Small car body shops and refinishing schools repaint single doors, wings and roofs. By hand the finish varies from panel to panel, and a fixed robot would block their only bay. They need a mobile base with a collaborative arm that carries the painter's own spray gun and a camera. It drives up to a parked car, closes in on it sideways without shunting, and paints while people work nearby. It stays put when the power fails.

Floors are concrete with ramps, and the air carries overspray. Silicone craters paint, so the robot may hold none. A small workshop with ordinary machines will build it.

| Need | Target or limit |
|---|---|
| Yearly volume | 20 |
| Base, wheels in any position | at most 1,150 x 800 mm |
| Height, arm folded | at most 2,200 mm |
| Mass | at most 350 kg |
| Payload at the tool flange, camera and gun included | 8 kg |
| Reach from the arm's upright axis, 1,900 mm above the floor (over a car roof) | at least 1,400 mm |
| Stability | arm stretched any way with its payload, floor sloping 1 degree |
| Travel | at least 0.8 m/s; ramps of 4 degrees |
| Stopping distance for a person ahead | at most 1 m |
| Leg seen anywhere beside the base | 80 mm thick |
| Tool speed | at most 1 m/s |
| On-board supply | 48 V, 3 kW peak; 3 h with the arm at 1 kW mean |
| Shop charger | 58 V, 40 A |
| Air to the gun | 6 bar, 10 mm hose |
| Tool flange | ISO 9409-1-50-4-M6 |
| Gun mount | 8 mm peg with a flat |

---

## What a stretched arm does to a narrow base

The arm is the main load. I budget 50 kg for it: base joint 13, shoulder 11, upper arm 7, elbow 6, forearm 4, wrist 9. Stretched level, with 8 kg centred 150 mm beyond the flange, its moment about the shoulder is 9.81 x (7x0.40 + 6x0.80 + 4x1.17 + 9x1.55 + 8x1.80) = about 400 N m.

Pointed sideways, that moves the centre of gravity of a 310 kg robot by 400 / (310 x 9.81) = 131 mm. The wheels stand 232 mm from the centreline, so about 100 mm remain. Sideways tipping therefore governs, and the heaviest single item, the 45 kg battery, goes between the wheels, 114 mm above the floor.

## Choices that fix the layout

| Question | Chosen | Rejected, and why |
|---|---|---|
| Moving sideways | four wheels, each steered ±90 degrees and driven | two driven wheels with castors must shunt; roller wheels offer open rollers to overspray |
| Arm's seat | cabinet roof, shoulder at 1,379 mm | on the deck the shoulder is at 459 mm, and upper arm plus forearm would need 1,921 mm; they have 1,537 |
| Springing | tyres only | a 50 N/mm spring at each wheel lets 400 N m lean the body 2 degrees, about 65 mm of height at the tool |
| Battery | lithium iron phosphate, 4.8 kWh, 45 kg | lead at 35 Wh/kg weighs 137 kg and takes the robot to about 400 kg |

## Carrying the arm down to the deck

A 7.94 mm steel deck takes the wheel modules. Four posts of 38.1 x 3 mm square tube rise from it to two cross tubes, two rails and a 23 mm arm plate. At the shoulder's peak of 900 N m sideways, posts 588 mm apart react with 1,530 N. The front cross tube then sees 1,530 x 0.204 = 312 N m, or 68 MPa on 4,570 mm³. S235 yields at 235 MPa, so the peak is borne; the fatigue of these welds, and of the upper arm's, has yet to be worked out.

The cabinet's panels carry no arm load. Side doors hold by magnets, so fuses and controllers can be reached without tools.

## Wheels that turn under the cabinet

Each wheel is a geared hub motor on a bent steel leg. The leg hangs on a hollow kingpin in two taper roller bearings, so the steering servo above carries torque only. The motor's leads run through the kingpin. The steering axis passes through the tyre's middle. The black band ends 206 mm above the floor at the wheels, so that a turned tyre can bulge out under its edge.

- Drive: 4 x 20 N m / 0.125 m = 640 N. A 5 degree ramp takes 265 N.
- Brakes: 4 x 25 / 0.125 = 800 N, which stops 310 kg at 2.6 m/s² and holds 15 degrees.
- Steering at standstill, with half the robot's weight on one wheel: 0.7 x 1,520 N x 0.04 m of tyre patch = 43 N m. That is above the 30 rated but within the 80 peak, so it suits short turns.

Folded, the robot should tip lengthwise at about 3.3 m/s², an estimate to be tested. The safety controller allows full speed only with elbow and tool within 800 mm of the arm's axis and the wheels ahead. Otherwise the base creeps at 0.15 m/s and the arm stands still.

Folded to 800 mm from the arm's axis, which lies 239 mm behind the base's front, the tool flange may still stand 561 mm ahead. Stopping takes 0.8 m, so with a field of 1.0 m the arm could strike a person before the base stands. The field in which a person halts the robot therefore reaches 2.0 m ahead of the base. That leaves 2.0 - 0.8 - 0.56 = 0.64 m for head and gun, of which the head takes up to 0.35 m. In tight bays the robot halts more often.

## Six joints from three sizes

Every joint stacks a strain wave reducer, frameless motor, spring-applied brake and drive board round a hollow centre. Base and shoulder share the large size, the elbow is medium, and the wrist has three small ones.

| Joint | Needed, N m | Rated / peak | Motor x ratio, before losses | Brake x ratio |
|---|---|---|---|---|
| Shoulder | 400 | 450 / 900 | 5.8 x 120 = 696 | 540 |
| Elbow | 160 | 175 / 370 | 2.7 x 100 = 270 | 240 |
| First wrist | 32, load at 250 mm | 40 / 80 | 0.62 x 100 = 62 | 80 |

The base joint turns about an upright axis and works mainly against inertia. The other wrist joints have shorter levers than the first. Each reducer's crossed roller bearing carries the next link; the large one is rated for 1,500 N m of tilt.

The upper arm is a 114.3 x 3.2 mm tube. At 900 N m it sees 30 MPa, and 6061 beside a weld yields at about 115, so stiffness sets its size. Link ends are machined after welding, which keeps the joint axes parallel.

## Twenty a year on ordinary machines

| Pieces | Material | Process and what it asks |
|---|---|---|
| Deck, tray, skirts, shelf | S235 | laser-cut; bent where folded, with constant thickness |
| Posts, rails, bearers | S235 tube | sawn, drilled, welded |
| Wheel legs | S355 | laser-cut, one bend, milled groove |
| Kingpins, rotor shafts | 42CrMo4 | turned, bearing seats ground |
| End covers, roof | aluminium 5052-H32 | laser-cut, bent and rolled; flanges stop short of curves |
| Side panels, doors, sills | ABS | routed |
| Domed front panel | ABS | vacuum formed |
| Joint housings, elbow | aluminium A356 | sand cast, faces milled |
| Link tubes and ends, foot, tool flange | aluminium 6061-T6 | sawn or turned |
| Output flanges | aluminium 7075-T6 | turned |
| Head | aluminium 6061-T6 | milled, turned or laser-cut; dowelled |
| Joint caps; panel lugs | ASA; PETG | printed |
| Seam rings | EPDM | cut from sleeve |

Housings come to 40 large, 20 medium and 60 small a year, which suits sand patterns and would not repay dies. The large housing is thick where branch meets barrel, so three iron chills sit in its core there.

Motors, reducers, brakes, bearings, battery, controllers, radars, camera and force sensor are bought.

## Wires through turning joints

Two power cores, a control bundle and the camera's pair run inside the arm and plug in at every joint. A slack coil before each output flange takes up the turn. The elbow's twist runs out along the forearm instead. All are loose, fine-stranded cores without a sheath. Shop air passes a filter regulator and a valve that shuts without power.

## Building it, and getting back in

Weld and paint the frame. Slide in the battery, which plugs itself into a fixed dock, and close its hatch. Add wheel modules, deck electronics, the wired shelf and the covers. Then build the arm from foot to wrist, and fit the head and doors.

For service, six hatch screws and four pack screws free the battery. Four screws free a joint's cap, with the board and plugs behind it.

## Check against the brief

| Target | Verdict |
|---|---|
| 20 a year | met: no process needs more |
| Base size | met: 1,034 x 680 mm; about 720 wide over turned tyres |
| Folded height | met: about 1,980 mm |
| Mass | 310 kg estimated without explosion protection, for which 40 kg remain; to be weighed |
| Payload 8 kg | met at the wrist: 32 of 40 N m; the shoulder has 9% in hand at 250 mm, on budgeted masses; the elbow has 9% in hand with the tool pointing straight out and the load centred 150 mm beyond the flange, but almost none at 250 mm, where gun and camera sit, in the worst wrist pose; to be tested, and if the links come out heavier, the elbow needs a stronger reducer |
| Reach | met: √(1,537² − 521²) + 129 = 1,575 mm |
| Stability | 100 mm left, less about 10 for the slope; to be tested |
| Travel | met: 1.0 m/s; ramps limited to 5 degrees |
| Stopping | 0.5 m of delay + 0.3 m braking down 5 degrees = 0.8 m; to be tested |
| Leg of 80 mm | fourteen radars; widest blind spot estimated at 69 mm; to be tested |
| Tool speed | met: limited to 1 m/s |
| People near the moving arm | not shown: contact forces at 1 m/s must be worked out and measured to ISO/TS 15066; if too high, the arm must slow down near people, for which the safety controller has no setting yet |
| Supply | met: 48 V, arm held to 3 kW |
| Running time | 4.8 kWh / 1.2 kW = 4 h; to be tested |
| Charger | met: socket for 58 V, 40 A |
| Air | 6 bar, 10 mm hose; flow to be tested |
| Tool flange | four M6 on 50 mm, 63 mm boss and 31.5 mm recess met; dowel hole missed: drawn at 6.02 mm, where 6 H7 ends at 6.012, so it must be reamed to H7 |
| Gun peg | met: 8.03 mm reamed hole 30 mm deep, two set screws |
| Holding without power | met: sprung brakes on wheels (15 degrees) and joints (540, 240 and 80 N m against 400, 160 and 32) |
| No silicone | seals are EPDM, NBR or silicone-free foam, pads acrylic; for potting, paste and grease inside bought units, suppliers must still confirm it in writing |
| Air that carries overspray | missed with solvent-borne paint: explosion protection is still to be worked out |

Three weak spots remain. None is settled. Before release the arm's stops and contact forces must be tested, the welds' fatigue worked out and the explosion protection designed, which the model that follows doesn't have. The robot has no rating for explosive air, so it may not work where solvent vapour can ignite. Its own gun makes such vapour with solvent-borne paint, so the robot needs explosion protection to suit the zone, which has yet to be worked out; mass and price will rise. Its stability while moving depends on the safety controller, as there are no stabilising legs. The shoulder's peak of 900 N m exceeds the 310 x 9.81 x 0.232 = 705 N m that lifts the wheels on one side, and with the arm upright less is enough, as its thrust acts 1.38 m above the floor. So the safety controller also holds elbow and tool to 2 m/s². The 34 kg from the upper arm outward, payload included, then push with 68 N. Even at 1.38 + 1.20 m above the floor, where they are centred with the arm upright, that makes 175 N m, against the 310 x 9.81 x 0.09 = 274 N m left with the arm stretched sideways on the slope. The tool needs half a second to reach full speed, which slows short strokes. The brakes alone stop the arm harder than that and may still lift wheels; such a stop has to be worked out and tested, together with the cap, and if it can tip the robot, the brakes must bite more softly. Without springs, an uneven floor can unload one wheel. Buyers must be asked how uneven their floors are; if the tyres give too little for that, one pair of wheels needs a rocking axle, which isn't in the model yet.

design.py (build123d, millimetres) builds the pieces and their assembly, and ends with product, the parts list, where each made piece names the folder of its shop programs. Its other words: bodies: what moves as one, the first standing still; joins: how the copies of a body hold; joints: a tree, each at 0 in the pose drawn; couples: gears, screws, belts and cables; rolls: how it runs on the floor; cables: drawn only; order: each copy with the way it comes from, and how far; show: about six seconds of the product at work; along: threaded on before the wire is fixed; yearly: how many are made in a year; spec: the ratings, loads, sizes and flows of such a product; drives: what moves each axis; tools: tool points with their payload; unit: two parts of one bought reducer or screw. Part 1 of 5:

FILE: design.py
"""Mobile painting workstation: a six-axis collaborative arm on a cabinet with four steered and driven wheels."""

from functools import cache, partial
from math import asin, atan2, cos, degrees, hypot, radians, sin, sqrt, tan
from types import SimpleNamespace

from build123d import *


# ---------------------------------------------------------------- vehicle
WHEELBASE, TRACK = 690, 464
TYRE_D, TYRE_W, RIM_D, RIM_W, HUB_D, HUB_OUT, LUGS = 250, 110, 166, 96, 128, 68, 18
AXLE_Z = TYRE_D / 2
BODY_X, BODY_Y, CORNER_R, ROOF_Z, ROOF_R = 502, 325, 78, 1200, 55  # half length and half width of the grey shell
CORNER_X, CORNER_Y = BODY_X - CORNER_R, BODY_Y - CORNER_R
SEAM_X, GAP = 417, 0.5  # upright seam between side panel and end cover; gap at every seam
EAVE_Z = ROOF_Z - ROOF_R - 3
COVER_T, STEEL_T, PANEL_T = 2.28, 2.66, 12  # aluminium covers, steel sheet, ABS panels
COVER_R, STEEL_R = 2.5, 3  # inside bend radii
BAND = 15  # how far the black band stands out from the shell
BAND_X, BAND_Y, BAND_R = BODY_X + BAND, BODY_Y + BAND, CORNER_R + BAND
DECK_Z, DECK_T = 280, 7.94
ARCH_Z, KNUCKLE_Z, BELLY_Z, FLAP_ANGLE = 206, 166, 110, 29
SIDE_ARCH, END_ARCH = (292, 265, 227), (215, 196, 190)  # half lengths of the skirts at arch, knuckle and belly
SKIRT_LAP = CORNER_X - SEAM_X - GAP  # straight run of an end skirt or sill after its corner
BOND = 0.1  # adhesive between a cover and the sill or window that it carries
LEDGE_Z, LIP_Z, SILL_Z, LIP_T, SILL_ROUND = 288, 302, 321, 3, 4
SILL_STEP = (299, 349)  # the raised sill runs out between these
LIGHT_Z, LIGHT_H, LIGHT_T, LIGHT_X = 303, 12, 7, 304
LIGHT_LEAD_X, LIGHT_LEAD_D = -395, 7
BACK_X, STEP_Z, STEP_ANGLE, STEP_R = -240, 677, 24, 60  # rear wall and the sloping step
RAKE_Z, RAKE = 565, 10.5  # the dark panel lies on a plane that leans back from here
FACE_T, FACE_BEVEL, FACE_RISE, FACE_CENTRE = 3.05, 20, 13, 400
FACE_CROWN = ((0.88, 21), (0.66, 28), (0.3, 32))  # size of the outline, height over the rim
FACE_NOTCH = ((119, 661), (60, 599), (30, 578), (0, 570))
PILLAR_Z = RAKE_Z - 3  # level seam between the front surround and its pillars
PILLAR_FOOT_T, PILLAR_FOOT_Y, PILLAR_SCREW_AT = 4.76, 226, ((440, 258), (468, 240))  # a pillar's foot is screwed to the shelf
STAY_Z, STAY_T, STAY_R, STAY_W, STAY_TAB = 800, 3.04, 4, 28, 17  # its stay is screwed to the front post
TAPE_W, TAPE_T, TAPE_Z = 6, 1.1, (610, 980)  # its rear edge lies on foam tape, which gives as the ABS panel grows
DOOR = ((-221, 1051), (380, 1051), (380, 596), (192, 596), (-221, 797))
DOOR_R, DOOR_GAP = 10, 1
DOOR_SEAL_T, DOOR_SEAL_W = 1.5, 8
GRIP = ((178, 603), (380, 603), (380, 585), (368, 573), (239, 573))
GRIP_DEPTH, DOOR_LIP, FINGER_ROOM = 10, 3, ((245, 365), (580, 618))
SCOOP = ((-260, 362), (361, 362), (361, 470), (-260, 780))  # floor of the wedge-shaped recess
SCOOP_START, SCOOP_ANGLE, SCOOP_R, SCOOP_BEVEL = -200, 0.8, 12, 30
BAR_AT, BAR_L, BAR_H, BAR_T = (90, 1098), 440, 28, 4  # dark bar high on each side
EYE_Z, EYE_L, EYE_H = 433, 62, 20  # oval window in each front corner
REAR_EYE_ANGLE, RADOME_T, RADAR = 150, 3, (18, 42, 16)  # the rear corners have the same window, one wavelength thick before its radar
FRONT_RADAR, REAR_RADAR, FLANK_RADAR_X = (503, 90, 599), (110, 400), (0, 235, -270)  # pairs look ahead through the dark panel and back through windows; three look through each side panel
MAST_AT, MAST_D, MAST_WALL, MAST_TOP = (-381, -235), 44.45, 2, 1478
MAT_FROM, MAT_TO, MAT_Y, MAT_T = 62, 200, 321, 3  # along the step
STOP_X = -145
COVER_FLANGE, END_SCREWS, TOP_SCREW_Y, DRIVER_HOLE = 24, (-195, 0, 195), 150, 11

# Frame
TUBE, TUBE_WALL, TUBE_R = 38.1, 3, 4
ARM_X = 278
POST_X = (ARM_X, BACK_X + COVER_T + TUBE / 2)
POST_Y = BODY_Y - PANEL_T - TUBE / 2
PLATE_D, PLATE_T, PLATE_BORE, PAD_D = 290, 23, 130, 216
RAIL_TOP = ROOF_Z - PLATE_T
RAIL_Y, RAIL_FRONT = 90, 370
POST_TOP = RAIL_TOP - TUBE
APRON_D, APRON_H, APRON_ANGLE = 282, 60, 48
SHELF_Z, SHELF_X, SHELF_Y, SHELF_BOLT_Y = RAKE_Z - 2 - COVER_T, (-236, 497), POST_Y - TUBE / 2 - 2, 240
WINDOW_X, WINDOW, WINDOW_R = (-150, 220), (70, 120), 20  # cable ways through the shelf
BEARER_Z, OUTRIGGER_END = SHELF_Z - STEEL_T - TUBE / 2, MAST_AT[0] - 30  # the tubes that carry the shelf and the mast
MAST_Z = BEARER_Z + TUBE / 2
STUB_HOLE, MAST_FOOT_T, MAST_PIN_Z = 25, 6, 40
PANEL_SCREW_Z = ((1068,), (620, 1068))  # in the front and the rear post
PANEL_SLEEVE_D, PANEL_SLEEVE_L = 8, 36
BACK_SCREW_Z = (780, 1040)
MAGNETS = ((POST_X[0], 650), (POST_X[0], 1010), (-208, 830), (-208, 1010))
PANEL_MAGNET_Z = (330, 545)
MAGNET_D, MAGNET_T, MAGNET_SEAT = 15, 5, 15.1
BATTERY, EAR_T, GLIDE, GUIDE, GUIDE_Z = (370, 560, 150), 3, (40, 550, 1), (6, 550, 40), 150
POLE_X, POLE_Y, POLE_HOLE, POLE_CABLE = (158, 125, 92), -297, 20, 9  # plus, minus and charge lead rise from a fixed dock beyond the pack's inner end
DOCK, DOCK_NOSE, DOCK_NOSE_Z, DOCK_PITCH, DOCK_PIN = (120, 30, 57), (90, 20, 30), 237, 104, (8, 16)
STUD, STUD_LOW, STUD_SCREW_Z, HATCH_POST_X, HATCH_LUG_X = 19.05, (170, 240), (182, 252), 230, 395  # square bars under the deck, for the hatch and the pack's ears
TRAY_X, TRAY_Y = 195, BATTERY[1] / 2
ROOF_SCREW_R, ROOF_SCREW_ANGLES, ROOF_BACK_SCREWS = 132, (75, 150, 210, 285), (-200, 200)
STEP_SCREWS = (-150, 150)
FAN_AT, FAN_SIZE, FAN_PITCH, FAN_T, FAN_FLANGE = (0, 950), 120, 105, 25, 4
FILTER_SIZE, FILTER_T, FILTER_WALL, OUTLET_Z = 124, 12, 1.5, 388
SWITCH_AT, SOCKET_AT, RELEASE_AT, EARTH_AT = (150, 470), (-150, 470), (-100, 515), (100, 515)
AIR_Y, AIR_Z, AIR_HOLE, AIR_BORE, HOSE_D = 46, 470, 16, 7, 10
LUG_W, LOWER_LUG_W, LUG_T, LUG_SCREW_Y, LUG_FOOT_X = 120, 230, 14, 40, 448

# Wheel module
LEG_T, LEG_R, LEG_W, LEG_IN, LEG_TOP = 9.53, 19, 96, 60, 264
HUB_PCD, HUB_PILOT, HUB_NECK, HUB_CORE, LEG_GROOVE, HUB_LEAD = 64, 40, 30, 58, (11, 7), 3.4
PIN_D, PIN_PITCH, PIN_BORE, PIN_FLANGE_D, PIN_FLANGE_T, PIN_PCD = 25, 1.5, 13, 60, 7, 44
TAPER_OD, TAPER_SEAT, TAPER_W, TAPER_CUP = 52, 51.94, 16.25, 13
TAPER_LOW, TAPER_HIGH = 282, 328
SEAL_D, SEAL_W, SEAL_Z = 32, 7, 274  # shaft seal DIN 3760 AS 32 x 52 x 7
NUT_Z = TAPER_HIGH + TAPER_W
TONGUE_D, TONGUE_AF, TONGUE_Z, PIN_TOP = 22.5, 19, 355, 367
HEAD_D, HEAD_TOP, HEAD_SPIGOT, HEAD_PCD = 90, 359, 60, 76
SERVO_D, SERVO_H = 64, 96

# Limits against tipping and running away, which the safety controller keeps from the joint angles, its inclinometer, and the speeds and steering angles that the wheel drives report
HUB_BRAKE = 25  # N m a wheel, and the most that its drive may give: the four hold 15 degrees and stop at 2.6 m/s2; folded, the robot tips at 3.3
FOLDED_REACH, CREEP_SPEED, CREEP_TORQUE = 800, 150, 10  # unless elbow and tool are this near J1 and the wheels point ahead, the vehicle only creeps (mm/s, N m a wheel), and the arm stands still meanwhile
RAMP_SLOPE, WORK_SLOPE, GUARD_FIELD = 5, 2, 2000  # degrees on which it may travel, and unfold its arm; at full speed it stops for what is this near in its way: 800 to stop in, and 1200 by which arm, head and gun may stand out
TOOL_SPEED, STOP_RAMP = 1000, 0.5  # mm/s; seconds in which a stop ramps the drives down before the contactors drop
ARM_ACCELERATION = 2000  # mm/s2 at elbow and tool, so that the arm's thrust doesn't lift the wheels on one side

# ---------------------------------------------------------------- arm
SHOULDER_H, UPPER_ARM, FOREARM, ELBOW_OFFSET = 179, 795, 742, 152
UPPER_ARM_ANGLE, FOREARM_ANGLE, TOOL_DIP = 42, -88, 10.5
UPPER_TUBE_D, FORE_TUBE_D, ARM_WALL = 114.3, 95.25, 3.2
FLARE_L, CUFF_L, PLUG_L, BEND_DROP, LAP = 120, 80, 16, 66, 12
JOINT_GAP, CAP_SLANT, CAP_WALL, RING_T = 1, 13, 2.5, 2.25
CAST_END, CAST_R = 4.5, 2  # stock on a casting's ends; radius of its inside corners
CHILL_D, CHILL_X, CHILL_ANGLES = 25, 92, (-26, 0, 26)  # iron chills in the large housing's core, along its branch and round it from the cap's side
GASKET_T, GASKET_SEAT, LIP_SQUEEZE, BUSH_FLANGE = 2, 1.3, 0.4, 2.6
BOARD_T, BOARD_PIN_L, CABLE_PLATE_T, BEARING_W, SPACER_ANGLE = 1.6, 2.5, 1.52, 7, 30
READ_HEAD_H, READ_GAP, ENCODER_T, SET_SCREW_L = 2.5, 0.7, 6, 6  # the heads read from 0.3 to 1.1, and the stack that sets the gap strays by 0.25
ENCODER_WALL, COLLAR_T, COLLAR_SLIT, COLLAR_JAW, COLLAR_ANGLE = 7, 4.2, 0.6, 3, 60  # the output's ring grips the thin centre tube with a slit collar
PAD_T, PAD_SEAT, BRIDGE_BOSS = 1, 0.8, 6  # thermal pad under the power stage, and the bosses that set its squeeze
BALL_D, END_FLOAT, WAVE_W, WAVE_SET = 3.5, 2, 3, 0.15  # the rotor's floating bearing, and the room behind it; its wave washer, drawn this far into each seat
BEND, BUS_D, PAIR_D, HEAD_LEAD_D, THIN_WIRE = 3.1, 2.4, 2, 2.6, 1.6  # a cable's bend radius in diameters; bus cores, the camera's pair and its lead on the head, brake and tool wires
PLATE_WAIST, TIE_PAD, TIE_PAD_T, COUPLING, COUPLING_X = 6, (-14, 0), 1.5, (10, 5.5, 5), 11  # along the cable plate
BUS_PLUG, BRAKE_PLUG, BRAKE_LEAD_ANGLE = (5.8, 12, 9), (5.9, 4.5, 8), -79  # JST ZE 5 and JST PH 2 as mated
FOOT_D, FOOT_T, FOOT_PCD, FOOT_BORE, FOOT_RIB, DOWEL_R = 215, 25, 190, 136, 50, 90
TIGHT, SLIP = -0.02, 0.03  # a dowel's reamed holes
DOWEL_SEAT, DOWEL_SLIP, DOWEL_SLOT, DOWEL_DEPTH = 8 + TIGHT, 8 + SLIP, 11, 12
NOTCH_PLAY, WELD_STOCK = 0.06, 0.6  # of a clocking pin in its notch; what is cut off a link's spigots after welding
LEAD_Z, LEAD_L = 13, 175
PLAY = 0.04  # off the shaft of a slip fit
JOURNAL_FIT, PIN_FIT = 0.012, -0.01  # ground: the rotor's journal is tight, the kingpin slides so that its bearings can be set


class Sizes(SimpleNamespace):
    __hash__ = object.__hash__


XT30 = Sizes(name="XT30PW", width=10.2, height=5.2, length=24, pitch=5, hole=1.9, plus=-1, rating="15 A, 30 A for a minute", grams=3)
XT60 = Sizes(name="XT60PW", width=15.5, height=8.4, length=29, pitch=7.2, hole=2.7, plus=1, rating="30 A, 60 A for a minute", grams=8)
TERMINAL_M3 = Sizes(m=3, body=7, pads=9.1, rows=2, pitch=5.87, hole=1.85, height=6, amps=50)
TERMINAL_M4 = Sizes(m=4, body=10, pads=12.1, rows=3, pitch=4.43, hole=1.85, height=6, amps=85)
TONGUE_T, BARREL_L = 0.8, 9  # of a phase's ring lug


def joint_size(**given):
    """One size of arm joint. z runs along its axis toward the output, from the centre of the side branch."""
    j = Sizes(**given)
    j.mate = j.end + JOINT_GAP  # the next link begins here
    j.ring_r = j.r - 3 + (j.r < 80) / 2  # seat of the green ring
    j.ring_bore = 2 * j.ring_r - 2  # the ring is stretched on
    j.output = j.mate + 2  # face of the reducer's output
    j.seat = j.gear_seat - j.can_flange
    j.stack_top = j.gear_input - 4
    j.stack_end = j.stack_top - j.stack
    j.floor = j.stack_end - j.overhang - 2.5
    j.back = j.floor - 11  # rear face of the motor housing
    j.brake_end = j.back - j.brake_t
    j.flats_end = j.back - 2
    j.board = j.brake_end - 10  # front face of the drive board
    j.board_back = j.board - BOARD_T
    j.tube_step = j.board_back - READ_HEAD_H - READ_GAP  # shoulder for the output's encoder ring
    j.tube_end = j.tube_step - ENCODER_T
    j.cable_plate = j.board_back - j.plate_spacer
    j.terminal_y = j.board_flat - j.terminal.body / 2 - 2
    j.barrel_r = j.lead_d / 2 + 1
    j.barrel_y = j.board_flat + 1 + j.barrel_r
    j.lane = (j.wire + 0.2) / 2  # the arm's four cables lie two by two, this far off their middle
    j.bridge, j.bridge_y = j.board + PAD_SEAT, j.encoder_seat / 2 + 8  # face and inner edge of the heat bridge
    return j


LARGE = joint_size(
    name="Large", r=83, wall=5, end=88, branch=104, ring=15, face=103, rim=67, blend=14, edge=8, socket=75, play=0.17, n=12, ring_m=5, ring_screw=14, sink=6.5,
    gear_size=40, ratio=120, gear_od=154, gear_body=126, gear_pcd=143, gear_m=6, gear_seat=62, gear_flange=12, gear_end=31, gear_input=24, gear_screw=25,
    out_d=108, out_pcd=88, out_m=6, out_screw=16, in_d=66, in_pcd=58, in_m=4, in_screw=45, can_d=132, can_flange=4, seat_t=15,
    stator_d=115, stack=35, overhang=6.5, gap_d=87, rotor_bore=72, journal=45, bearing_od=58, wave_t=0.75, brake_seat=44, flats=41, encoder_seat=40, bore=35,
    brake_d=88, brake_t=20, brake_pcd=78, brake_m=4, lead_at=(13.4, 50), lead_d=4.2, tube_d=31.75, tube_wall=1.5, tube_seat=31, board_d=124, board_flat=56, spacer_pcd=108, plate_spacer=22,
    terminal=TERMINAL_M4, phase_pitch=13.4, bridge_w=78, bridge_at=(32.5, 39), bridge_screw=25, clamp_at=(27, 45), pad_w=42, tube_plug=XT60, branch_plug=XT60, plug_at=(38, 14), bus_at=(22, -42), loop=29, rim_way=68, coil_at=(73, 15),
    cap_pcd=142, cap_m=4, cap_screw=25, pin_l=12, tilt=1500, wire=4.2, rated=450, peak=900, speed=120, motor="5.8 N m, 2400 rpm, 34 A", brake=4.5, gear_kg=5.2, motor_kg=1.7)
MEDIUM = joint_size(
    name="Medium", r=64, wall=4.5, end=76, branch=82, ring=12, face=81, rim=53, blend=9, edge=7, socket=57, play=0.16, n=8, ring_m=4, ring_screw=12, sink=4,
    gear_size=32, ratio=100, gear_od=119, gear_body=96, gear_pcd=110, gear_m=5, gear_seat=55, gear_flange=9, gear_end=28, gear_input=22, gear_screw=20,
    out_d=84, out_pcd=68, out_m=6, out_screw=14, in_d=48, in_pcd=41, in_m=3, in_screw=35, can_d=101, can_flange=3, seat_t=13,
    stator_d=85, stack=26, overhang=5.5, gap_d=63, rotor_bore=51, journal=30, bearing_od=42, wave_t=0.45, brake_seat=29, flats=27, encoder_seat=26, bore=22,
    brake_d=66, brake_t=15, brake_pcd=58, brake_m=3, lead_at=(12.4, 36), lead_d=3, tube_d=19.05, tube_wall=1.2, tube_seat=18.5, board_d=96, board_flat=43, spacer_pcd=82, plate_spacer=15,
    terminal=TERMINAL_M3, phase_pitch=12.4, bridge_w=67, bridge_at=(28.5, 27.5), bridge_screw=20, clamp_at=(25.5, 34.5), pad_w=39, tube_plug=XT30, branch_plug=XT60, plug_at=(29, 13), bus_at=(16, -33), loop=21.5, rim_way=53,
    cap_pcd=108, cap_m=3, cap_screw=20, pin_l=10, tilt=600, wire=3, rated=175, peak=370, speed=155, motor="2.7 N m, 2600 rpm, 18 A", brake=2.4, gear_kg=2.6, motor_kg=0.73)
SMALL = joint_size(
    name="Small", r=47, wall=4, end=62, branch=66, ring=9, face=67, rim=40, blend=8, edge=6, socket=41, play=0.14, n=6, ring_m=3, ring_screw=10, sink=2,
    gear_size=20, ratio=100, gear_od=84, gear_body=64, gear_pcd=76, gear_m=3, gear_seat=47, gear_flange=6, gear_end=25, gear_input=20, gear_screw=14,
    out_d=54, out_pcd=42, out_m=4, out_screw=12, in_d=33, in_pcd=27.5, in_m=2.5, in_screw=20, can_d=68, can_flange=3, seat_t=9,
    stator_d=60, stack=13, overhang=4.5, gap_d=43, rotor_bore=33, journal=20, bearing_od=32, wave_t=0.3, brake_seat=19.6, flats=18, encoder_seat=17.5, bore=15,
    brake_d=48, brake_t=15, brake_pcd=41, brake_m=3, lead_at=(7, 25.5), lead_d=1.6, tube_d=14.287, tube_wall=1.1, tube_seat=13.8, board_d=70, board_flat=31.5, spacer_pcd=61, plate_spacer=15,
    terminal=TERMINAL_M3, phase_pitch=10.4, bridge_w=50, bridge_at=(20.5, 22), bridge_screw=20, clamp_at=None, tube_plug=XT30, branch_plug=XT30, plug_at=(22, 8.8), bus_at=(12.4, -23), loop=20, rim_way=38.8, coil_at=(40, 3),
    cap_pcd=81, cap_m=3, cap_screw=20, pin_l=8, tilt=180, wire=2.6, rated=40, peak=80, speed=225, motor="0.62 N m, 3800 rpm, 6.5 A", brake=0.8, gear_kg=0.85, motor_kg=0.24)

# Tool flange after ISO 9409-1-50-4-M6, and the head: z runs along the sixth axis from the centre of its housing, y is up, x to the rear
TOOL_FACE, BOSS_D, BOSS_H, RECESS_D, RECESS_H, TOOL_PCD, TOOL_DOWEL = 115, 63, 6.5, 31.5, 6.2, 50, 6.02
TOOL_FLOOR = TOOL_FACE - 13.5
MODULE_D, MODULE_T, MODULE_PCD, MODULE_SINK, MODULE_HEADER, LEAD_GROOVE = 60, 9, 40, 4, (7, 8, 4.4), 4
TOOL_LANE, GLAND_HOLE, GLAND_LIP, GLAND_L = 1.1, 8, 2, 8  # the wires' spacing in the tool flange; the grommet that shuts the adapter's bore
TOOL_PORT_Z, TOOL_PORT_ANGLES = 80, (105, 206, -30)  # two buttons, the socket
SENSOR_D, SENSOR_T, SENSOR_GRIP, ADAPTER_D, ADAPTER_T, HEAD_BORE = 80, 29, 10, 86, 10, 12
NECK_Z = TOOL_FACE + SENSOR_T + ADAPTER_T
NECK_W, NECK_LOW, BRACKET_W, BRACKET_LOW, BRACKET_TOP, BRACKET_Z = 28, 6, 72, 14, 24, (296, 420)
BOX_W, BOX_Z, BOX_TOP, BOX_LOW, BOX_WALL, LID_T = 160, (305, 414), -36, -98, 4, 4.76
RISER_W, GUSSET_T, RISER_SCREW_Z, RISER_HOLE_Y = 62, 7.94, (372, 394), -12
CLAMP_W, CLAMP_Z, CLAMP_TOP = 50, (335, 412), 54
HOLDER_X, HOLDER_Z, HOLDER_LOW = (-66, -14), (342, 406), -131
HOLDER_LIP, PEG_D, PEG_FLAT, PEG_DEPTH, PEG_SCREW_X, PEG_SCREW_L = 5, 8, 3, 30, (8, 21), 20  # the gun's peg has a flat, on which two set screws bear
HEAD_PIN, HEAD_PIN_L, PILOT_D, PILOT_H = 3, 8, 20, 3  # dowels between the head's pieces, and the adapter's pilot
CONE_AT, CONE_D, CONE_H = (-30, 356), (18, 30), 20
BLADE_X, BLADE_Z, BLADE_T = (-143, 24), (326, 390), 4.76
PLUG_AT, PLUG_D, EYE_BOLT_AT, LENS_X, LENS_Y, LENS_D, CAMERA_FOOT = (-61, -81), 28, (-56, 328), 45, -72, 20, 4

# Threads: coarse pitch, clearance hole, head of a socket cap screw
PITCH = {2: 0.4, 2.5: 0.45, 3: 0.5, 4: 0.7, 5: 0.8, 6: 1, 8: 1.25, 10: 1.5, 12: 1.75, 16: 2}
CLEAR = {2: 2.4, 2.5: 2.9, 3: 3.4, 4: 4.5, 5: 5.5, 6: 6.6, 8: 9, 10: 11}
HEAD = {2: 3.8, 2.5: 4.5, 3: 5.5, 4: 7, 5: 8.5, 6: 10, 8: 13, 10: 16}
KEY = {2: 1.5, 2.5: 2, 3: 2.5, 4: 3, 5: 4, 6: 5, 8: 6, 10: 8}
CLINCH_HOLE, CLINCH_BODY, RIVET_HOLE, RIVET_HEAD = {4: 5.4, 5: 6.4}, {4: 7.9, 5: 8.7}, 7, 7.9
UP = (Align.CENTER, Align.CENTER, Align.MIN)
DOWN = (Align.CENTER, Align.CENTER, Align.MAX)


# ================================================================ sketches and features that many pieces use
def outline(points, plane=Plane.XY):
    """A closed outline. A third number rounds that corner, or chamfers it if negative."""
    with BuildSketch(plane) as sketch:
        with BuildLine():
            Polyline([p[:2] for p in points], close=True)
        make_face()
        for x, y, *edge in points:
            if edge and edge[0]:
                corner = sketch.vertices().sort_by_distance((x, y, 0))[0]
                fillet(corner, edge[0]) if edge[0] > 0 else chamfer(corner, -edge[0])
    return sketch.sketch


def section(points):
    """The half section (radius, z) of a round piece."""
    return outline(points, Plane.XZ)


def sleeve(bore, outside, low, high, edge=0):
    return section([(bore / 2, low, -edge), (outside / 2, low, -edge), (outside / 2, high, -edge), (bore / 2, high, -edge)])


def mirrored(half):
    """The points of an outline that is symmetric about its second axis."""
    return [*half, *((-x, *rest) for x, *rest in reversed(half) if x)]


def block(x, y, z, mode=Mode.ADD):
    with Locations((sum(x) / 2, sum(y) / 2, sum(z) / 2)):
        Box(abs(x[1] - x[0]), abs(y[1] - y[0]), abs(z[1] - z[0]), mode=mode)


def facing(at, way):
    """A place on a face whose outward normal is way."""
    return Location(Plane(at, z_dir=way))


def circle_of(d, n, z=0, start=0, flip=False):
    return [Rot(0, 0, start + k * 360 / n) * Pos(d / 2, 0, z) * Rot(180 * flip, 0, 0) for k in range(n)]


def round_rim(r, n, z):
    """Places that face outward round a socket or spigot."""
    return [Rot(0, 0, (k + 0.5) * 360 / n) * Pos(r, 0, z) * Rot(0, 90, 0) for k in range(n)]


def drilled(places, d, depth):
    with Locations(*places):
        Cylinder(d / 2, depth, align=DOWN, mode=Mode.SUBTRACT)


def tapped(places, m, depth):
    """Blind threads, with the core hole two pitches deeper."""
    drilled(places, m, depth)
    drilled(places, round(m - PITCH[m], 1), depth + 2 * PITCH[m])


def countersunk(places, m, depth, above=0):
    """above: how far the cone runs on over the screw's head, on a curved face."""
    r = 1.12 * m + 0.05 + above
    with Locations(*[p * Pos(0, 0, above) for p in places]):
        Cone(CLEAR[m] / 2, r, r - CLEAR[m] / 2, align=DOWN, mode=Mode.SUBTRACT)
    drilled(places, CLEAR[m], depth)


def rivet_seats(places):
    """Holes for M5 rivet nuts, whose heads lie flush."""
    with Locations(*places):
        Cone(RIVET_HOLE / 2, RIVET_HEAD / 2, (RIVET_HEAD - RIVET_HOLE) / 2, align=DOWN, mode=Mode.SUBTRACT)
    drilled(places, RIVET_HOLE, TUBE_WALL)


def counterbored(places, m, sink, depth):
    drilled(places, HEAD[m] + 1, sink)
    drilled(places, CLEAR[m], depth)


def folded(path, thickness, plane):
    """The section of a bent sheet. path: its outer face, with the inside radius at each bend; the metal lies to the left."""
    ways = [(Vector(b[:2]) - Vector(a[:2])).normalized() for a, b in zip(path, path[1:])]
    outer, inner = [], []
    for p, before, after in zip(path, [ways[0], *ways], [*ways, ways[-1]]):
        across = (before + after) / (1 + before.dot(after)) * thickness
        r, left = p[2] if len(p) > 2 else 0, before.cross(after).Z > 0
        outer.append((p[0], p[1], r and r + thickness * left))
        inner.append((p[0] - across.Y, p[1] + across.X, r and r + thickness * (not left)))
    return outline(outer + inner[::-1], plane)


# ================================================================ standard parts
def hex_socket(key, top, depth):
    with BuildSketch(Plane.XY.offset(top)) as socket:
        RegularPolygon(key / 2, 6, major_radius=False)
    extrude(socket.sketch, -depth, mode=Mode.SUBTRACT)


@cache
def make_cap_screw(m, length):  # ISO 4762
    with BuildPart() as screw:
        revolve(section([(0, -length), (m / 2, -length, -0.1 * m), (m / 2, 0), (HEAD[m] / 2, 0), (HEAD[m] / 2, m, -0.08 * m), (0, m)]), Axis.Z)
        hex_socket(KEY[m], m, 0.55 * m)
    return screw.part


@cache
def make_button_screw(m, length):  # ISO 7380
    with BuildPart() as screw:
        revolve(section([(0, -length), (m / 2, -length, -0.1 * m), (m / 2, 0), (0.95 * m, 0), (0.95 * m, 0.12 * m), (0.75 * m, 0.38 * m), (0.42 * m, 0.55 * m), (0, 0.55 * m)]), Axis.Z)
        hex_socket(0.62 * m, 0.55 * m, 0.35 * m)
    return screw.part


@cache
def make_flat_screw(m, length):  # ISO 10642
    with BuildPart() as screw:
        revolve(section([(0, -length), (m / 2, -length, -0.1 * m), (m / 2, -0.62 * m), (1.12 * m, 0), (0, 0)]), Axis.Z)
        hex_socket(0.62 * m, 0, 0.4 * m)
    return screw.part


@cache
def make_set_screw(m, length):  # ISO 4026
    with BuildPart() as screw:
        revolve(section([(0, -length), (m / 2, -length, -0.12 * m), (m / 2, 0), (0, 0)]), Axis.Z)
        hex_socket(m / 2, 0, 0.52 * m)
    return screw.part


@cache
def make_dowel(d, length):  # ISO 2338
    with BuildPart() as dowel:
        revolve(section([(0, 0), (d / 2, 0, -0.1 * d), (d / 2, length, -0.1 * d), (0, length)]), Axis.Z)
    return dowel.part


@cache
def make_ring(bore, outside, low, high):
    """Inserts, magnets, dowels and bearing rings."""
    with BuildPart() as ring:
        revolve(sleeve(bore, outside, low, high), Axis.Z)
    return ring.part


@cache
def make_clinch_nut(m):
    with BuildPart() as nut:
        hole, body = CLINCH_HOLE[m] / 2, CLINCH_BODY[m] / 2
        revolve(section([(m / 2, -0.9), (hole, -0.9), (hole, 0), (body, 0), (body, 2), (m / 2, 2)]), Axis.Z)
    return nut.part


@cache
def make_rivet_nut():  # M5, as set, without the fold behind the wall
    with BuildPart() as nut:
        revolve(section([(2.8, 0), (RIVET_HEAD / 2, 0), (RIVET_HOLE / 2, (RIVET_HOLE - RIVET_HEAD) / 2), (RIVET_HOLE / 2, -9, -0.4), (2.5, -9), (2.5, -TUBE_WALL), (2.8, -TUBE_WALL)]), Axis.Z)
    return nut.part


@cache
def make_fan_nut():  # ISO 10511 M4
    with BuildPart() as nut:
        with BuildSketch():
            RegularPolygon(3.5, 6, major_radius=False)
        extrude(amount=3.2)
        Cylinder(3.3, 5, align=UP)
        Cylinder(2, 5, align=UP, mode=Mode.SUBTRACT)
    return nut.part


@cache
def make_spacer(length):  # M3 male and female, 5.5 across flats
    with BuildPart() as spacer:
        with BuildSketch():
            RegularPolygon(2.75, 6, major_radius=False)
        extrude(amount=length)
        Cylinder(1.5, 6, align=DOWN)
        drilled([Pos(0, 0, length)], 3, 7)
    return spacer.part


# ================================================================ arm joints
BRANCH = Rot(0, 90, 0)  # turns z into the direction of a housing's side branch


def rim_plane(j, lift=0):
    """The slanted seam between housing and cap; its normal points into the housing."""
    return Plane((0, 0, lift - j.rim), x_dir=(0, 1, 0), z_dir=(sin(radians(CAP_SLANT)), 0, cos(radians(CAP_SLANT))))


def rim_z(j, place):
    return -j.rim - place.position.X * tan(radians(CAP_SLANT))


def cap_bosses(j):
    return circle_of(j.cap_pcd, 4, start=45)


def socket_screws(j, top):
    """The countersunk screws under a green ring, round a socket whose mouth is at z = top."""
    return round_rim(j.ring_r - 0.2, j.n, top - j.ring / 2)


def socket_holes(j, top, turn=Location()):
    places = [turn * p for p in socket_screws(j, top)]
    countersunk(places, j.ring_m, j.ring_r - j.socket + 0.5, 0.6)
    with Locations(turn * Pos(j.socket + 3, 0, top)):  # notch for the spigot's clocking pin
        Box(8, j.ring_m + NOTCH_PLAY, notch_depth(j), align=DOWN, mode=Mode.SUBTRACT)


def notch_depth(j):
    return (j.ring + j.ring_m) / 2 + 0.5


def pin_floor(j):
    """The radius of a clocking pin's inner end."""
    return j.ring_r - 0.5 - j.pin_l


def pin_hole(j, z):
    drilled([Pos(j.socket, 0, z) * BRANCH], j.ring_m + TIGHT, j.socket - pin_floor(j) + 0.7)


def spigot_holes(j, z):
    tapped(round_rim(j.socket, j.n, z), j.ring_m, j.ring_screw - (j.ring_r - j.socket) + 1.5)


@cache
def housing_skin(j):
    """Barrel and side branch with their blend, and the swept recess at the back; all three ends run on."""
    with BuildPart() as skin:
        with Locations(Pos(0, 0, -j.face - 10) * Rot(0, 0, 180)):
            Cylinder(j.r, j.face + 10 + j.end + CAST_END + 1, align=UP)
        with Locations(BRANCH):
            Cylinder(j.r - 1, j.branch + CAST_END + 1, align=UP)
        fillet(skin.edges().filter_by(GeomType.BSPLINE), j.blend)
        with BuildPart(mode=Mode.PRIVATE) as sweep:
            block((-j.r - 5, -0.3 * j.r), (-j.r, j.r), (-j.rim, j.end - 20))
            split(bisect_by=rim_plane(j, 0.27 * j.r), keep=Keep.TOP)
            depth = j.wall - 3.3
            with Locations(Pos(2.2 * depth, 0, -j.rim + 0.5 * j.r) * Rot(0, -degrees(depth / (0.55 * j.r)), 0)):
                Cylinder(j.r + 1.2 * depth, 4 * j.r, mode=Mode.SUBTRACT)
        add(sweep.part, mode=Mode.SUBTRACT)
    return skin.part


@cache
def housing_room(j, stock=0):
    """The cored hollow: both barrels, less the reducer's seat and the bosses for the cap."""
    with BuildPart() as room:
        with Locations(BRANCH):
            branch = Cylinder(j.socket - 3, j.branch + 20, align=UP)
        Cylinder(j.r - 0.5, 2 * j.r, mode=Mode.SUBTRACT)
        fillet(room.edges().filter_by(GeomType.BSPLINE), CAST_R)
        add(split(branch, Plane.XY.offset(j.seat - j.seat_t), Keep.BOTTOM, mode=Mode.PRIVATE))
        revolve(section([(0, -j.face - 20), (j.r - j.wall, -j.face - 20), (j.r - j.wall, j.seat - j.seat_t, 3), (0, j.seat - j.seat_t)]), Axis.Z)
        mouth, pilot = j.gear_od / 2 + 0.5 - stock, j.can_d / 2 - stock
        revolve(section([(0, j.seat - j.seat_t - 1), (pilot, j.seat - j.seat_t - 1), (pilot, j.seat + stock), (mouth, j.seat + stock, stock), (mouth, j.end + 20), (0, j.end + 20)]), Axis.Z)
        half = j.cap_m + 0.8
        root = sqrt((j.r - j.wall) ** 2 - (half + CAST_R) ** 2) + 0.05 - j.cap_pcd / 2
        rib = mirrored([(half, -half, half - 0.05), (half, root, CAST_R), (half + 4, root), (half + 4, root + 2)])
        for boss in cap_bosses(j):
            extrude(outline(rib, Plane(Pos(0, 0, rim_z(j, boss) + 3.5 * j.cap_m + 3) * boss * Rot(0, 0, -90))), j.face, dir=(0, 0, -1), mode=Mode.SUBTRACT)
    return room.part


@cache
def make_housing(j):
    with BuildPart() as housing:
        add(housing_skin(j))
        add(housing_room(j), mode=Mode.SUBTRACT)
        split(bisect_by=rim_plane(j), keep=Keep.TOP)
        for end in (Plane.XY.offset(j.end), Plane.YZ.offset(j.branch)):
            split(bisect_by=end, keep=Keep.BOTTOM)
        floor = j.branch - j.ring
        revolve(BRANCH * section([(0, floor), (j.socket, floor), (j.socket, j.branch - 0.5), (j.socket + 0.5, j.branch), (0, j.branch)]), Axis.X, mode=Mode.SUBTRACT)
        revolve(BRANCH * sleeve(2 * j.ring_r, 2 * j.r + 4, floor, j.branch), Axis.X, mode=Mode.SUBTRACT)
        revolve(section([(0, j.seat - 0.5), (j.can_d / 2, j.seat - 0.5), (j.can_d / 2 + 0.5, j.seat), (0, j.seat)]), Axis.Z, mode=Mode.SUBTRACT)
        socket_holes(j, j.branch, BRANCH * Rot(0, 0, 180))
        drilled(circle_of(j.gear_pcd, j.n, j.seat, 180 / j.n), j.gear_m, j.seat_t)
        for boss in cap_bosses(j):
            tapped([Pos(0, 0, rim_z(j, boss) - 1) * boss * Rot(180, 0, 0)], j.cap_m, 2.5 * j.cap_m + 1)
    return housing.part


def cap_screws(j):
    return [Pos(0, 0, rim_z(j, boss) - j.cap_screw + 2 * j.cap_m) * boss * Rot(180, 0, 0) for boss in cap_bosses(j)]


@cache
def make_cap(j):
    with BuildPart() as cap:
        inner = j.r - CAP_WALL
        revolve(section([(0, -j.face), (j.r, -j.face, j.edge), (j.r, 0), (inner, 0), (inner, CAP_WALL - j.face, j.edge - CAP_WALL), (0, CAP_WALL - j.face)]), Axis.Z)
        with Locations(*[Pos(0, 0, 1.5 - j.face) * boss for boss in cap_bosses(j)]):
            Cylinder(j.cap_m + 2, j.face - 1.5, align=UP)
        split(bisect_by=rim_plane(j), keep=Keep.BOTTOM)
        with BuildPart(mode=Mode.PRIVATE) as seat:  # the wall stops short for the gasket; the bosses are the stop
            revolve(sleeve(2 * inner - 0.4, 2 * j.r + 2, -j.face, 0), Axis.Z)
            split(bisect_by=rim_plane(j).offset(-GASKET_SEAT), keep=Keep.TOP)
        add(seat.part, mode=Mode.SUBTRACT)
        drilled(cap_screws(j), CLEAR[j.cap_m], j.cap_screw)
        with Locations(*cap_screws(j)):
            Cylinder(HEAD[j.cap_m] / 2 + 0.35, j.face, align=UP, mode=Mode.SUBTRACT)
    return cap.part


def gasket_place(j):
    return rim_plane(j).location * Pos(0, -GASKET_SEAT / 2 * tan(radians(CAP_SLANT)), -GASKET_T)


@cache
def make_gasket(j):
    with BuildPart() as gasket:
        with BuildSketch():
            for r, mode in ((j.r - 0.1, Mode.ADD), (j.r - CAP_WALL - 0.1, Mode.SUBTRACT)):
                Ellipse(r, r / cos(radians(CAP_SLANT)), mode=mode)
        extrude(amount=GASKET_T)
    return gasket.part


@cache
def make_seam_ring(j):
    with BuildPart() as ring:
        revolve(sleeve(j.ring_bore, 2 * (j.ring_r + RING_T), 0, j.ring), Axis.Z)
    return ring.part


def motor_housing_section(j):
    top, step, pilot = j.gear_seat, j.gear_end - 1, (j.can_d - j.play) / 2
    can, stator, bearing = min(j.stator_d / 2 + 4, pilot - 0.3), j.stator_d / 2 + 0.025, j.bearing_od / 2 + 0.015
    return [(j.journal / 2 + 3.5, j.back), (can, j.back, -0.5), (can, step - 4), (pilot, step - 3), (pilot, j.seat), (j.gear_od / 2, j.seat), (j.gear_od / 2, top), (j.gear_body / 2, top, -0.5), (j.gear_body / 2, step),
            (stator, step, -0.5), (stator, j.stack_end), (j.stator_d / 2 - 1.8, j.stack_end), (j.stator_d / 2 - 1.8, j.floor),
            (bearing, j.floor, -0.5), (bearing, j.floor - BEARING_W - END_FLOAT), (j.journal / 2 + 3.5, j.floor - BEARING_W - END_FLOAT)]


def spacer_places(j, z):
    return circle_of(j.spacer_pcd, 3, z, SPACER_ANGLE, flip=True)


def bridge_places(j, z):
    return [Pos(side * j.bridge_at[0], j.bridge_at[1], z) * Rot(180, 0, 0) for side in (-1, 1)]


def clamp_places(j, z):
    """The screws that hold the board to its heat bridge, at both ends of the row of switches. The small board is stiff enough without."""
    return [Pos(side * j.clamp_at[0], j.clamp_at[1], z) * Rot(180, 0, 0) for side in (-1, 1) if j.clamp_at]


def bridge_head(j):
    """Where the heads of the heat bridge's screws bear."""
    return j.back + 6.5 - j.bridge_screw


@cache
def make_motor_housing(j):
    with BuildPart() as can:
        revolve(section(motor_housing_section(j)), Axis.Z)
        drilled(circle_of(j.gear_pcd, j.n, j.gear_seat, 180 / j.n), CLEAR[j.gear_m], j.can_flange)
        tapped(circle_of(j.brake_pcd, 3, j.back, SPACER_ANGLE, flip=True), j.brake_m, 6.5)
        tapped(bridge_places(j, j.back), j.brake_m, 7.5)
        tapped(spacer_places(j, j.back), 3, 6.5)
        drilled([Pos(k * j.lead_at[0], j.lead_at[1], j.floor) for k in (-1, 0, 1)], j.lead_d + 0.8, j.floor - j.back)
    return can.part


@cache
def make_rear_bearing(j, inner):
    """One ring of the thin ball bearing."""
    race, low = (j.journal + j.bearing_od) / 2, j.floor - BEARING_W
    with BuildPart() as ring:
        revolve(sleeve(*((j.journal, race - 1.2) if inner else (race - 1, j.bearing_od)), low, j.floor), Axis.Z)
        with Locations((0, 0, low + BEARING_W / 2)):
            Torus(race / 2, BALL_D / 2 + (0 if inner else 0.05), mode=Mode.ADD if inner else Mode.SUBTRACT)
    return ring.part


@cache
def make_wave_washer(j):
    """Three waves that press on the rear bearing's outer ring, which slides in its seat."""
    outer, wave = j.bearing_od / 2 - 0.2, (END_FLOAT - j.wave_t) / 2 + WAVE_SET
    level = j.floor - BEARING_W - (END_FLOAT + j.wave_t) / 2
    with BuildPart() as washer:
        with BuildLine(mode=Mode.PRIVATE):
            rims = [Spline([(r * cos(radians(a)), r * sin(radians(a)), level + wave * cos(radians(3 * a))) for a in range(0, 360, 15)], periodic=True) for r in (outer - WAVE_W, outer)]
        add(Solid.extrude(Face.make_surface_from_curves(*(rim.edge() for rim in rims)), (0, 0, j.wave_t)))
    return washer.part


def rotor_shaft_section(j, stock=0):
    """stock: what the lathe leaves on the journal for the grinder."""
    seat, journal, top = j.rotor_bore / 2 - 0.015, (j.journal + JOURNAL_FIT) / 2 + stock, j.gear_input + 3
    brake, ring = j.brake_seat / 2 - PLAY / 2, j.encoder_seat / 2 - PLAY / 2
    return [(j.bore / 2, j.board + 3), (ring, j.board + 3, -0.3), (ring, j.brake_end - 1), (brake, j.brake_end - 1), (brake, j.floor - BEARING_W - 1), (journal, j.floor - BEARING_W - 0.5), (journal, j.floor),
            (j.journal / 2 + 1.2, j.floor), (j.journal / 2 + 1.2, j.stack_end), (seat, j.stack_end, -0.3), (seat, j.stack_top), (j.rotor_bore / 2 + 2, j.stack_top), (j.rotor_bore / 2 + 2, top),
            (j.in_d / 2, top, -0.3), (j.in_d / 2, j.gear_input), (j.bore / 2, j.gear_input)]


@cache
def make_rotor_shaft(j):
    with BuildPart() as shaft:
        revolve(section(rotor_shaft_section(j)), Axis.Z)
        drilled(circle_of(j.in_pcd, 4, j.gear_input, 45), CLEAR[j.in_m], j.gear_input - j.stack_end)
        for side in (1, -1):  # flats that drive the brake disc
            block((-j.journal, j.journal), (side * (j.flats / 2 - PLAY), side * j.journal), (j.brake_end - 1, j.flats_end), Mode.SUBTRACT)
    return shaft.part


def output_flange_section(j):
    r, top, bore = j.socket - j.play / 2, j.mate + j.ring, j.tube_seat / 2
    return [(bore, j.output), (j.out_d / 2, j.output), (j.out_d / 2, j.mate, -0.3), (r, j.mate), (r, top, -0.8), (bore, top, -0.5)]


@cache
def make_output_flange(j):
    with BuildPart() as flange:
        revolve(section(output_flange_section(j)), Axis.Z)
        counterbored(circle_of(j.out_pcd, j.n, j.mate + j.ring), j.out_m, j.sink, j.ring)
        spigot_holes(j, j.mate + j.ring / 2)
        pin_hole(j, j.mate + j.ring / 2)
    return flange.part


def tube_seats(j):
    """The turned ends of the centre tube, from each tip to its shoulder: for the output flange, and for the encoder ring."""
    r = (j.tube_seat - PLAY) / 2
    return [[(r - 0.3, tip), (r, tip - way * 0.3), (r, shoulder), (j.tube_d / 2, shoulder)] for way, tip, shoulder in ((1, j.mate + j.ring, j.output), (-1, j.tube_end, j.tube_step))]


@cache
def make_centre_tube(j):
    with BuildPart() as tube:
        (front, rear), bore = tube_seats(j), j.tube_d / 2 - j.tube_wall
        revolve(section([(bore, j.tube_end), *rear, *front[::-1], (bore, j.mate + j.ring)]), Axis.Z)
    return tube.part


@cache
def make_tube_grommet(j):
    """Lines the mouth of the centre tube, where the wires turn into it."""
    with BuildPart() as grommet:
        r, mouth = j.tube_d / 2 - j.tube_wall + 0.15, j.tube_end - 1.5
        revolve(section([(r - 1, mouth, 1.4), (j.tube_seat / 2 + 0.5, mouth), (j.tube_seat / 2 + 0.5, j.tube_end), (r, j.tube_end), (r, j.tube_end + 8, -0.4), (r - 1, j.tube_end + 8)]), Axis.Z)
    return grommet.part


def motor_ring_ends(j):
    return j.board + READ_HEAD_H + READ_GAP, j.brake_end - 1


def motor_set_screw(j):
    return Rot(0, 0, 180) * Pos((j.encoder_seat - PLAY) / 2 + SET_SCREW_L, 0, sum(motor_ring_ends(j)) / 2) * BRANCH


@cache
def make_motor_encoder_ring(j):
    with BuildPart() as ring:
        revolve(sleeve(j.encoder_seat, j.encoder_seat + 2 * ENCODER_WALL, *motor_ring_ends(j)), Axis.Z)
        drilled([motor_set_screw(j) * Pos(0, 0, 2)], 3, SET_SCREW_L + 3)
    return ring.part


def collar_screw(j):
    """Across the collar's slit. A key reaches it, as it does the motor's set screw, over the low side of the housing's rim."""
    return Rot(0, 0, COLLAR_ANGLE) * Pos((j.tube_seat + ENCODER_WALL) / 2, COLLAR_JAW, j.tube_end + COLLAR_T / 2) * Rot(-90, 0, 0)


@cache
def make_output_encoder_ring(j):
    r, top = j.tube_seat / 2 + ENCODER_WALL, j.tube_end + COLLAR_T
    with BuildPart() as ring:
        revolve(sleeve(j.tube_seat, 2 * r, j.tube_end, j.tube_step), Axis.Z)
        with Locations(Rot(0, 0, COLLAR_ANGLE)):
            block((0, r), span(COLLAR_SLIT), (j.tube_end, top), Mode.SUBTRACT)
            block((0, r + 1), span(2 * r + 2), (top, top + COLLAR_SLIT / 2), Mode.SUBTRACT)
            block((j.tube_seat / 2 + 1.2, r), (COLLAR_JAW, r), (j.tube_end, top), Mode.SUBTRACT)
        drilled([collar_screw(j)], CLEAR[2], COLLAR_JAW)
        drilled([collar_screw(j)], 2, r + COLLAR_JAW)
    return ring.part


def tube_bush_section(j):
    bore, seat, flange = j.tube_d / 2 + 0.1, j.tube_d / 2 + 0.98, j.tube_d / 2 + 1.3
    return [(bore, j.board_back - BUSH_FLANGE), (flange, j.board_back - BUSH_FLANGE), (flange, j.board_back), (seat, j.board_back), (seat, j.board + 2, -0.2), (bore, j.board + 2, -0.3)]


@cache
def make_tube_bush(j):
    """Centres the free end of the centre tube, and so its encoder ring, in the drive board."""
    with BuildPart() as bush:
        revolve(section(tube_bush_section(j)), Axis.Z)
    return bush.part

@cache
def make_drive_board(j):
    with BuildPart() as board:
        with BuildSketch():
            Circle(j.board_d / 2)
            Circle(j.tube_d / 2 + 1, mode=Mode.SUBTRACT)
            with PolarLocations(j.spacer_pcd / 2, 3, -SPACER_ANGLE):
                Circle(1.6, mode=Mode.SUBTRACT)
            for place in clamp_places(j, 0):
                with Locations((place.position.X, -place.position.Y)):
                    Circle(1.6, mode=Mode.SUBTRACT)
            with Locations((0, -j.board_flat)):  # the motor's leads pass this edge
                Rectangle(j.board_d, j.board_d, align=(Align.CENTER, Align.MAX), mode=Mode.SUBTRACT)
            t = j.terminal
            with Locations((0, -j.terminal_y)), GridLocations(j.phase_pitch, 0, 3, 1), GridLocations(t.pitch, t.pitch, t.rows, t.rows):
                Circle(t.hole / 2, mode=Mode.SUBTRACT)
            for side, plug in ((-1, j.tube_plug), (1, j.branch_plug)):
                with Locations((side * j.plug_at[0], -j.plug_at[1])), GridLocations(plug.pitch, 0, 2, 1):
                    Circle(plug.hole / 2, mode=Mode.SUBTRACT)
        extrude(amount=BOARD_T)
    return board.part


def bridge_outline(j, z):
    """Under the six switches, clear of the motor's encoder ring and of the terminals' pins."""
    notch = j.terminal.pads / 2 + 1
    with BuildSketch(Plane.XY.offset(z)) as shape:
        add(outline(mirrored([(j.bridge_w / 2, j.bridge_y, -3.5), (j.bridge_w / 2, j.r), (j.phase_pitch + notch, j.r), (j.phase_pitch + notch, j.terminal_y - notch, 3.3)])))
        Circle(j.board_d / 2, mode=Mode.INTERSECT)
    return shape.sketch


@cache
def make_heat_bridge(j):
    """Leads the power stage's heat over the brake into the motor housing, and so to the casting."""
    with BuildPart() as bridge:
        extrude(bridge_outline(j, j.bridge), j.back - j.bridge)
        drilled([Pos(0, 0, j.back)], j.brake_d + 1.4, j.brake_t + 1)
        counterbored(bridge_places(j, j.bridge), j.brake_m, bridge_head(j) - j.bridge, j.back - j.bridge)
        for boss in clamp_places(j, j.board):
            with Locations(boss):
                Cylinder(BRIDGE_BOSS / 2, PAD_SEAT, align=DOWN)
            tapped([boss], 3, 7.5)
    return bridge.part


@cache
def make_thermal_pad(j):  # very soft filled acrylic rubber of 5 W/m K, free of silicone
    with BuildPart() as pad:
        extrude(bridge_outline(j, 0), PAD_T)
        if j.clamp_at:  # only under the switches, between the board's screws
            block(span(j.pad_w), (0, j.terminal_y - j.terminal.pads / 2 - 1), (0, PAD_T), Mode.INTERSECT)
    return pad.part


def on_board(j, x, y, height=0):
    """A place on the side of the drive board that looks at the cap; its y is the joint's."""
    return Pos(x, y, j.board_back - height) * Rot(0, 180, 0)


def terminal_places(j, height=0):
    return [on_board(j, k * j.phase_pitch, j.terminal_y, height) for k in (-1, 0, 1)]


def brake_plug_at(j):
    return 2, 10 - j.spacer_pcd / 2


@cache
def make_terminal(t):
    with BuildPart() as terminal:
        Box(t.body, t.body, t.height, align=UP)
        drilled([Pos(0, 0, t.height)], t.m, t.height)
        with GridLocations(t.pitch * (t.rows - 1), t.pitch * (t.rows - 1), 2, 2):  # only its corner pins
            Box(1.1, 1.1, BOARD_PIN_L, align=DOWN)
    return terminal.part


@cache
def make_phase_lug(j):
    """A ring lug, bent square, whose barrel hangs past the edge of the board."""
    with BuildPart() as lug:
        reach = j.barrel_y - j.terminal_y
        Cylinder(j.terminal.body / 2, TONGUE_T, align=UP)
        block(span(j.lead_d + 1), (0, reach), (0, TONGUE_T))
        with Locations((0, reach, TONGUE_T)):
            Cylinder(j.barrel_r, BARREL_L, align=DOWN)
        drilled([Pos(0, 0, TONGUE_T)], j.terminal.m + 0.3, TONGUE_T)
    return lug.part


@cache
def make_trunk_plug(kind):
    with BuildPart() as plug:
        keyed, square = kind.plus * kind.width / 2, -kind.plus * kind.width / 2
        extrude(outline([(square, 0), (keyed, 0, -kind.height / 4), (keyed, kind.height, -kind.height / 4), (square, kind.height)], Plane.XZ.offset(-kind.hole)), kind.length + kind.hole, dir=(0, -1, 0))
        with GridLocations(kind.pitch, 0, 2, 1):
            Cylinder(kind.hole / 2 - 0.1, BOARD_PIN_L, align=DOWN)
    return plug.part


@cache
def make_signal_plug(size):
    with BuildPart() as plug:
        Box(*size, align=UP)
    return plug.part


@cache
def make_cable_plate(j):
    """A bar from spacer to spacer. The wires out of the centre tube are tied over a rubber pad on its waist, so that their twist ends there and not in the plugs."""
    with BuildPart() as plate:
        with BuildSketch():
            length = j.spacer_pcd * cos(radians(30))
            SlotCenterToCenter(length, 8.6)
            with GridLocations(0, PLATE_WAIST + 6, 1, 2):
                SlotOverall(length - 12, 6, mode=Mode.SUBTRACT)
            with GridLocations(length, 0, 2, 1):
                Circle(CLEAR[3] / 2, mode=Mode.SUBTRACT)
        extrude(amount=CABLE_PLATE_T)
    return plate.part


def cable_plate_place(j):
    """x runs along the plate and y away from the tube; the cap lies toward -z."""
    return Rot(0, 0, SPACER_ANGLE + 90) * Pos(0, j.spacer_pcd / 4, j.cable_plate - CABLE_PLATE_T)


@cache
def make_tie_pad():
    with BuildPart() as pad:
        inner, outer = PLATE_WAIST / 2, PLATE_WAIST / 2 + TIE_PAD_T
        channel = mirrored([(outer, -TIE_PAD_T, 2), (outer, CABLE_PLATE_T + 1, 0.7), (inner, CABLE_PLATE_T + 1, 0.7), (inner, 0)])
        extrude(outline(channel, Plane.YZ.offset(TIE_PAD[0])), TIE_PAD[1] - TIE_PAD[0], dir=(1, 0, 0))
    return pad.part


@cache
def make_reducer(j):
    with BuildPart() as case:
        body, ring, lip = j.gear_body / 2 - PLAY / 2, j.end - 4.5, j.gear_od / 2 - 5  # the bearing's outer ring has the full diameter, up to the seal
        revolve(section([(j.bore / 2 + 4, j.gear_end), (body, j.gear_end, -0.8), (body, j.gear_seat), (j.gear_od / 2, j.gear_seat), (j.gear_od / 2, ring), (lip, ring), (lip, j.end),
                         (j.out_d / 2 + 0.5, j.end), (j.out_d / 2 + 0.5, j.gear_seat + 2), (j.bore / 2 + 4, j.gear_seat + 2)]), Axis.Z)
        screws = circle_of(j.gear_pcd, j.n, j.end, 180 / j.n)
        drilled(screws, HEAD[j.gear_m] + 1.4, j.end - j.gear_seat - j.gear_flange)
        drilled(screws, CLEAR[j.gear_m], j.end - j.gear_seat)
    return case.part


@cache
def make_reducer_output(j):
    with BuildPart() as disc:
        revolve(sleeve(j.bore + 8, j.out_d - PLAY, j.gear_seat + 2.3, j.output, 0.4), Axis.Z)
        drilled(circle_of(j.out_pcd, j.n, j.output), j.out_m, 2 * j.out_m + 1)
    return disc.part


@cache
def make_reducer_input(j):
    with BuildPart() as shaft:
        revolve(section([(j.bore / 2, j.gear_input), (j.in_d / 2 - PLAY / 2, j.gear_input, -0.3), (j.in_d / 2 - PLAY / 2, j.gear_end - 0.3), (j.bore / 2 + 3.7, j.gear_end - 0.3),
                         (j.bore / 2 + 3.7, j.output - 1), (j.bore / 2, j.output - 1)]), Axis.Z)
        drilled(circle_of(j.in_pcd, 4, j.gear_input, 45, flip=True), j.in_m, j.gear_end - j.gear_input - 0.3)
    return shaft.part


@cache
def make_stator(j):
    with BuildPart() as stator:
        revolve(sleeve(j.gap_d + 1.2, j.stator_d, j.stack_end, j.stack_top), Axis.Z)
        revolve(sleeve(j.gap_d + 3, j.stator_d - 5.6, j.stack_end - j.overhang, j.stack_top + j.overhang, 1.5), Axis.Z)  # potted end windings
    return stator.part


@cache
def make_brake(j):
    with BuildPart() as brake:
        revolve(sleeve(j.brake_seat + 2, j.brake_d, j.brake_end, j.back), Axis.Z)
        revolve(sleeve(0, j.brake_pcd - 6, j.back - 8.3, j.back - 2.7), Axis.Z, mode=Mode.SUBTRACT)
        drilled(circle_of(j.brake_pcd, 3, j.back, SPACER_ANGLE), CLEAR[j.brake_m], j.brake_t)
    return brake.part


@cache
def make_brake_disc(j):
    with BuildPart() as disc:
        with BuildSketch(Plane.XY.offset(j.back - 8)):
            Circle(j.brake_seat / 2)
            Rectangle(j.brake_d, j.flats, mode=Mode.INTERSECT)
        bore = extrude(amount=5, mode=Mode.PRIVATE)
        revolve(sleeve(0, j.brake_pcd - 7, j.back - 8, j.back - 3), Axis.Z)
        add(bore, mode=Mode.SUBTRACT)
    return disc.part


@cache
def make_read_head():
    with BuildPart() as head:
        Box(5, 7, 2.5, align=UP)
    return head.part


@cache
def make_output_seal(j):
    with BuildPart() as seal:
        r, tip = j.gear_od / 2 + 0.8, j.mate + LIP_SQUEEZE  # drawn free: 0.3 into its bore, and its lip into the output flange
        revolve(section([(r - 3, j.end - 4), (r, j.end - 4), (r, j.end - 1), (r - 2.5, j.end - 1), (r - 4.3, tip), (r - 5.3, tip), (r - 3, j.end - 2)]), Axis.Z)
    return seal.part


# ================================================================ foot, links and tool flange
FOOT_H = SHOULDER_H - LARGE.mate
UPPER_TUBE_L = UPPER_ARM - LARGE.branch - MEDIUM.branch - FLARE_L - CUFF_L
FORE_TUBE_L = FOREARM - BEND_DROP - SMALL.branch - PLUG_L
BEND_REACH = ELBOW_OFFSET - MEDIUM.mate


def socket_section(j, top, bore):
    """From the outside of a socket over its mouth to its floor."""
    return [(j.ring_r, top - j.ring), (j.ring_r, top), (j.socket, top, -0.5), (j.socket, top - j.ring), (bore / 2, top - j.ring)]


def foot_section():
    r = LARGE.r - 0.5
    return [(FOOT_BORE / 2, 0), (FOOT_D / 2, 0), (FOOT_D / 2, FOOT_T, -1), (FOOT_D / 2 - 6, FOOT_T), (r, FOOT_T + 20, 35), (r, FOOT_H - LARGE.ring), *socket_section(LARGE, FOOT_H, FOOT_BORE)]


def foot_pocket():
    r = LARGE.r + 0.5
    return [(r, -22, 8), (FOOT_D / 2 + 5, -FOOT_RIB), (FOOT_D / 2 + 5, FOOT_RIB), (r, 22, 8)]


def dowel_slot():
    """The second dowel only clocks the foot, so that the pitch of the two may stray."""
    with BuildSketch() as slot:
        with Locations((0, -DOWEL_R)):
            SlotOverall(DOWEL_SLOT, DOWEL_SLIP, rotation=90)
    return slot.sketch


def make_foot():
    with BuildPart() as foot:
        revolve(section(foot_section()), Axis.Z)
        for k in range(4):
            extrude(Rot(0, 0, 45 + 90 * k) * outline(foot_pocket(), Plane.XY.offset(FOOT_T)), FOOT_H, mode=Mode.SUBTRACT)
        drilled(circle_of(FOOT_PCD, 4, FOOT_T, 45), CLEAR[10], FOOT_T)
        drilled([facing((0, DOWEL_R, 0), (0, 0, -1))], DOWEL_SLIP, DOWEL_DEPTH)
        extrude(dowel_slot(), DOWEL_DEPTH, mode=Mode.SUBTRACT)
        drilled([facing((-FOOT_D / 2, 0, LEAD_Z), (-1, 0, 0))], 12, (FOOT_D - FOOT_BORE) / 2 + 1)
        socket_holes(LARGE, FOOT_H)
    return foot.part


def link_end_section(j, length, tube_d, straight, sweep, stock=0):
    """An end fitting of a link: its spigot lies below z = 0, and the tube laps over its far end. stock: what stays on spigot and shoulder until the link is welded."""
    spigot, lap, bore = j.socket - j.play / 2 + stock, tube_d / 2 - ARM_WALL - 0.15, j.socket - j.ring_screw + 1
    neck = min(lap - 3, bore)
    waist = [(j.r - 1, -stock), (j.r - 1, straight, 25), (tube_d / 2, 0.72 * length, sweep)] if sweep else [(tube_d / 2, -stock)]
    hollow = [(neck, 0.6 * length), (bore, 5)] if bore > neck else []
    return [(bore, -j.ring), (spigot, -j.ring, -0.8 - stock), (spigot, -stock), *waist, (tube_d / 2, length), (lap, length), (lap, length + LAP, -1), (neck, length + LAP), *hollow]


FLARE = partial(link_end_section, LARGE, FLARE_L, UPPER_TUBE_D, 16, 180)
CUFF = partial(link_end_section, MEDIUM, CUFF_L, UPPER_TUBE_D, 10, 250)
PLUG = partial(link_end_section, SMALL, PLUG_L, FORE_TUBE_D, 0, 0)


def link_end(j, points):
    with BuildPart() as fitting:
        revolve(section(points), Axis.Z)
        drilled(round_rim(j.socket, j.n, -j.ring / 2), j.ring_m, j.socket - points[0][0] + 0.5)
        pin_hole(j, -j.ring / 2)
    return fitting.part


def make_shoulder_flare():
    return link_end(LARGE, FLARE())
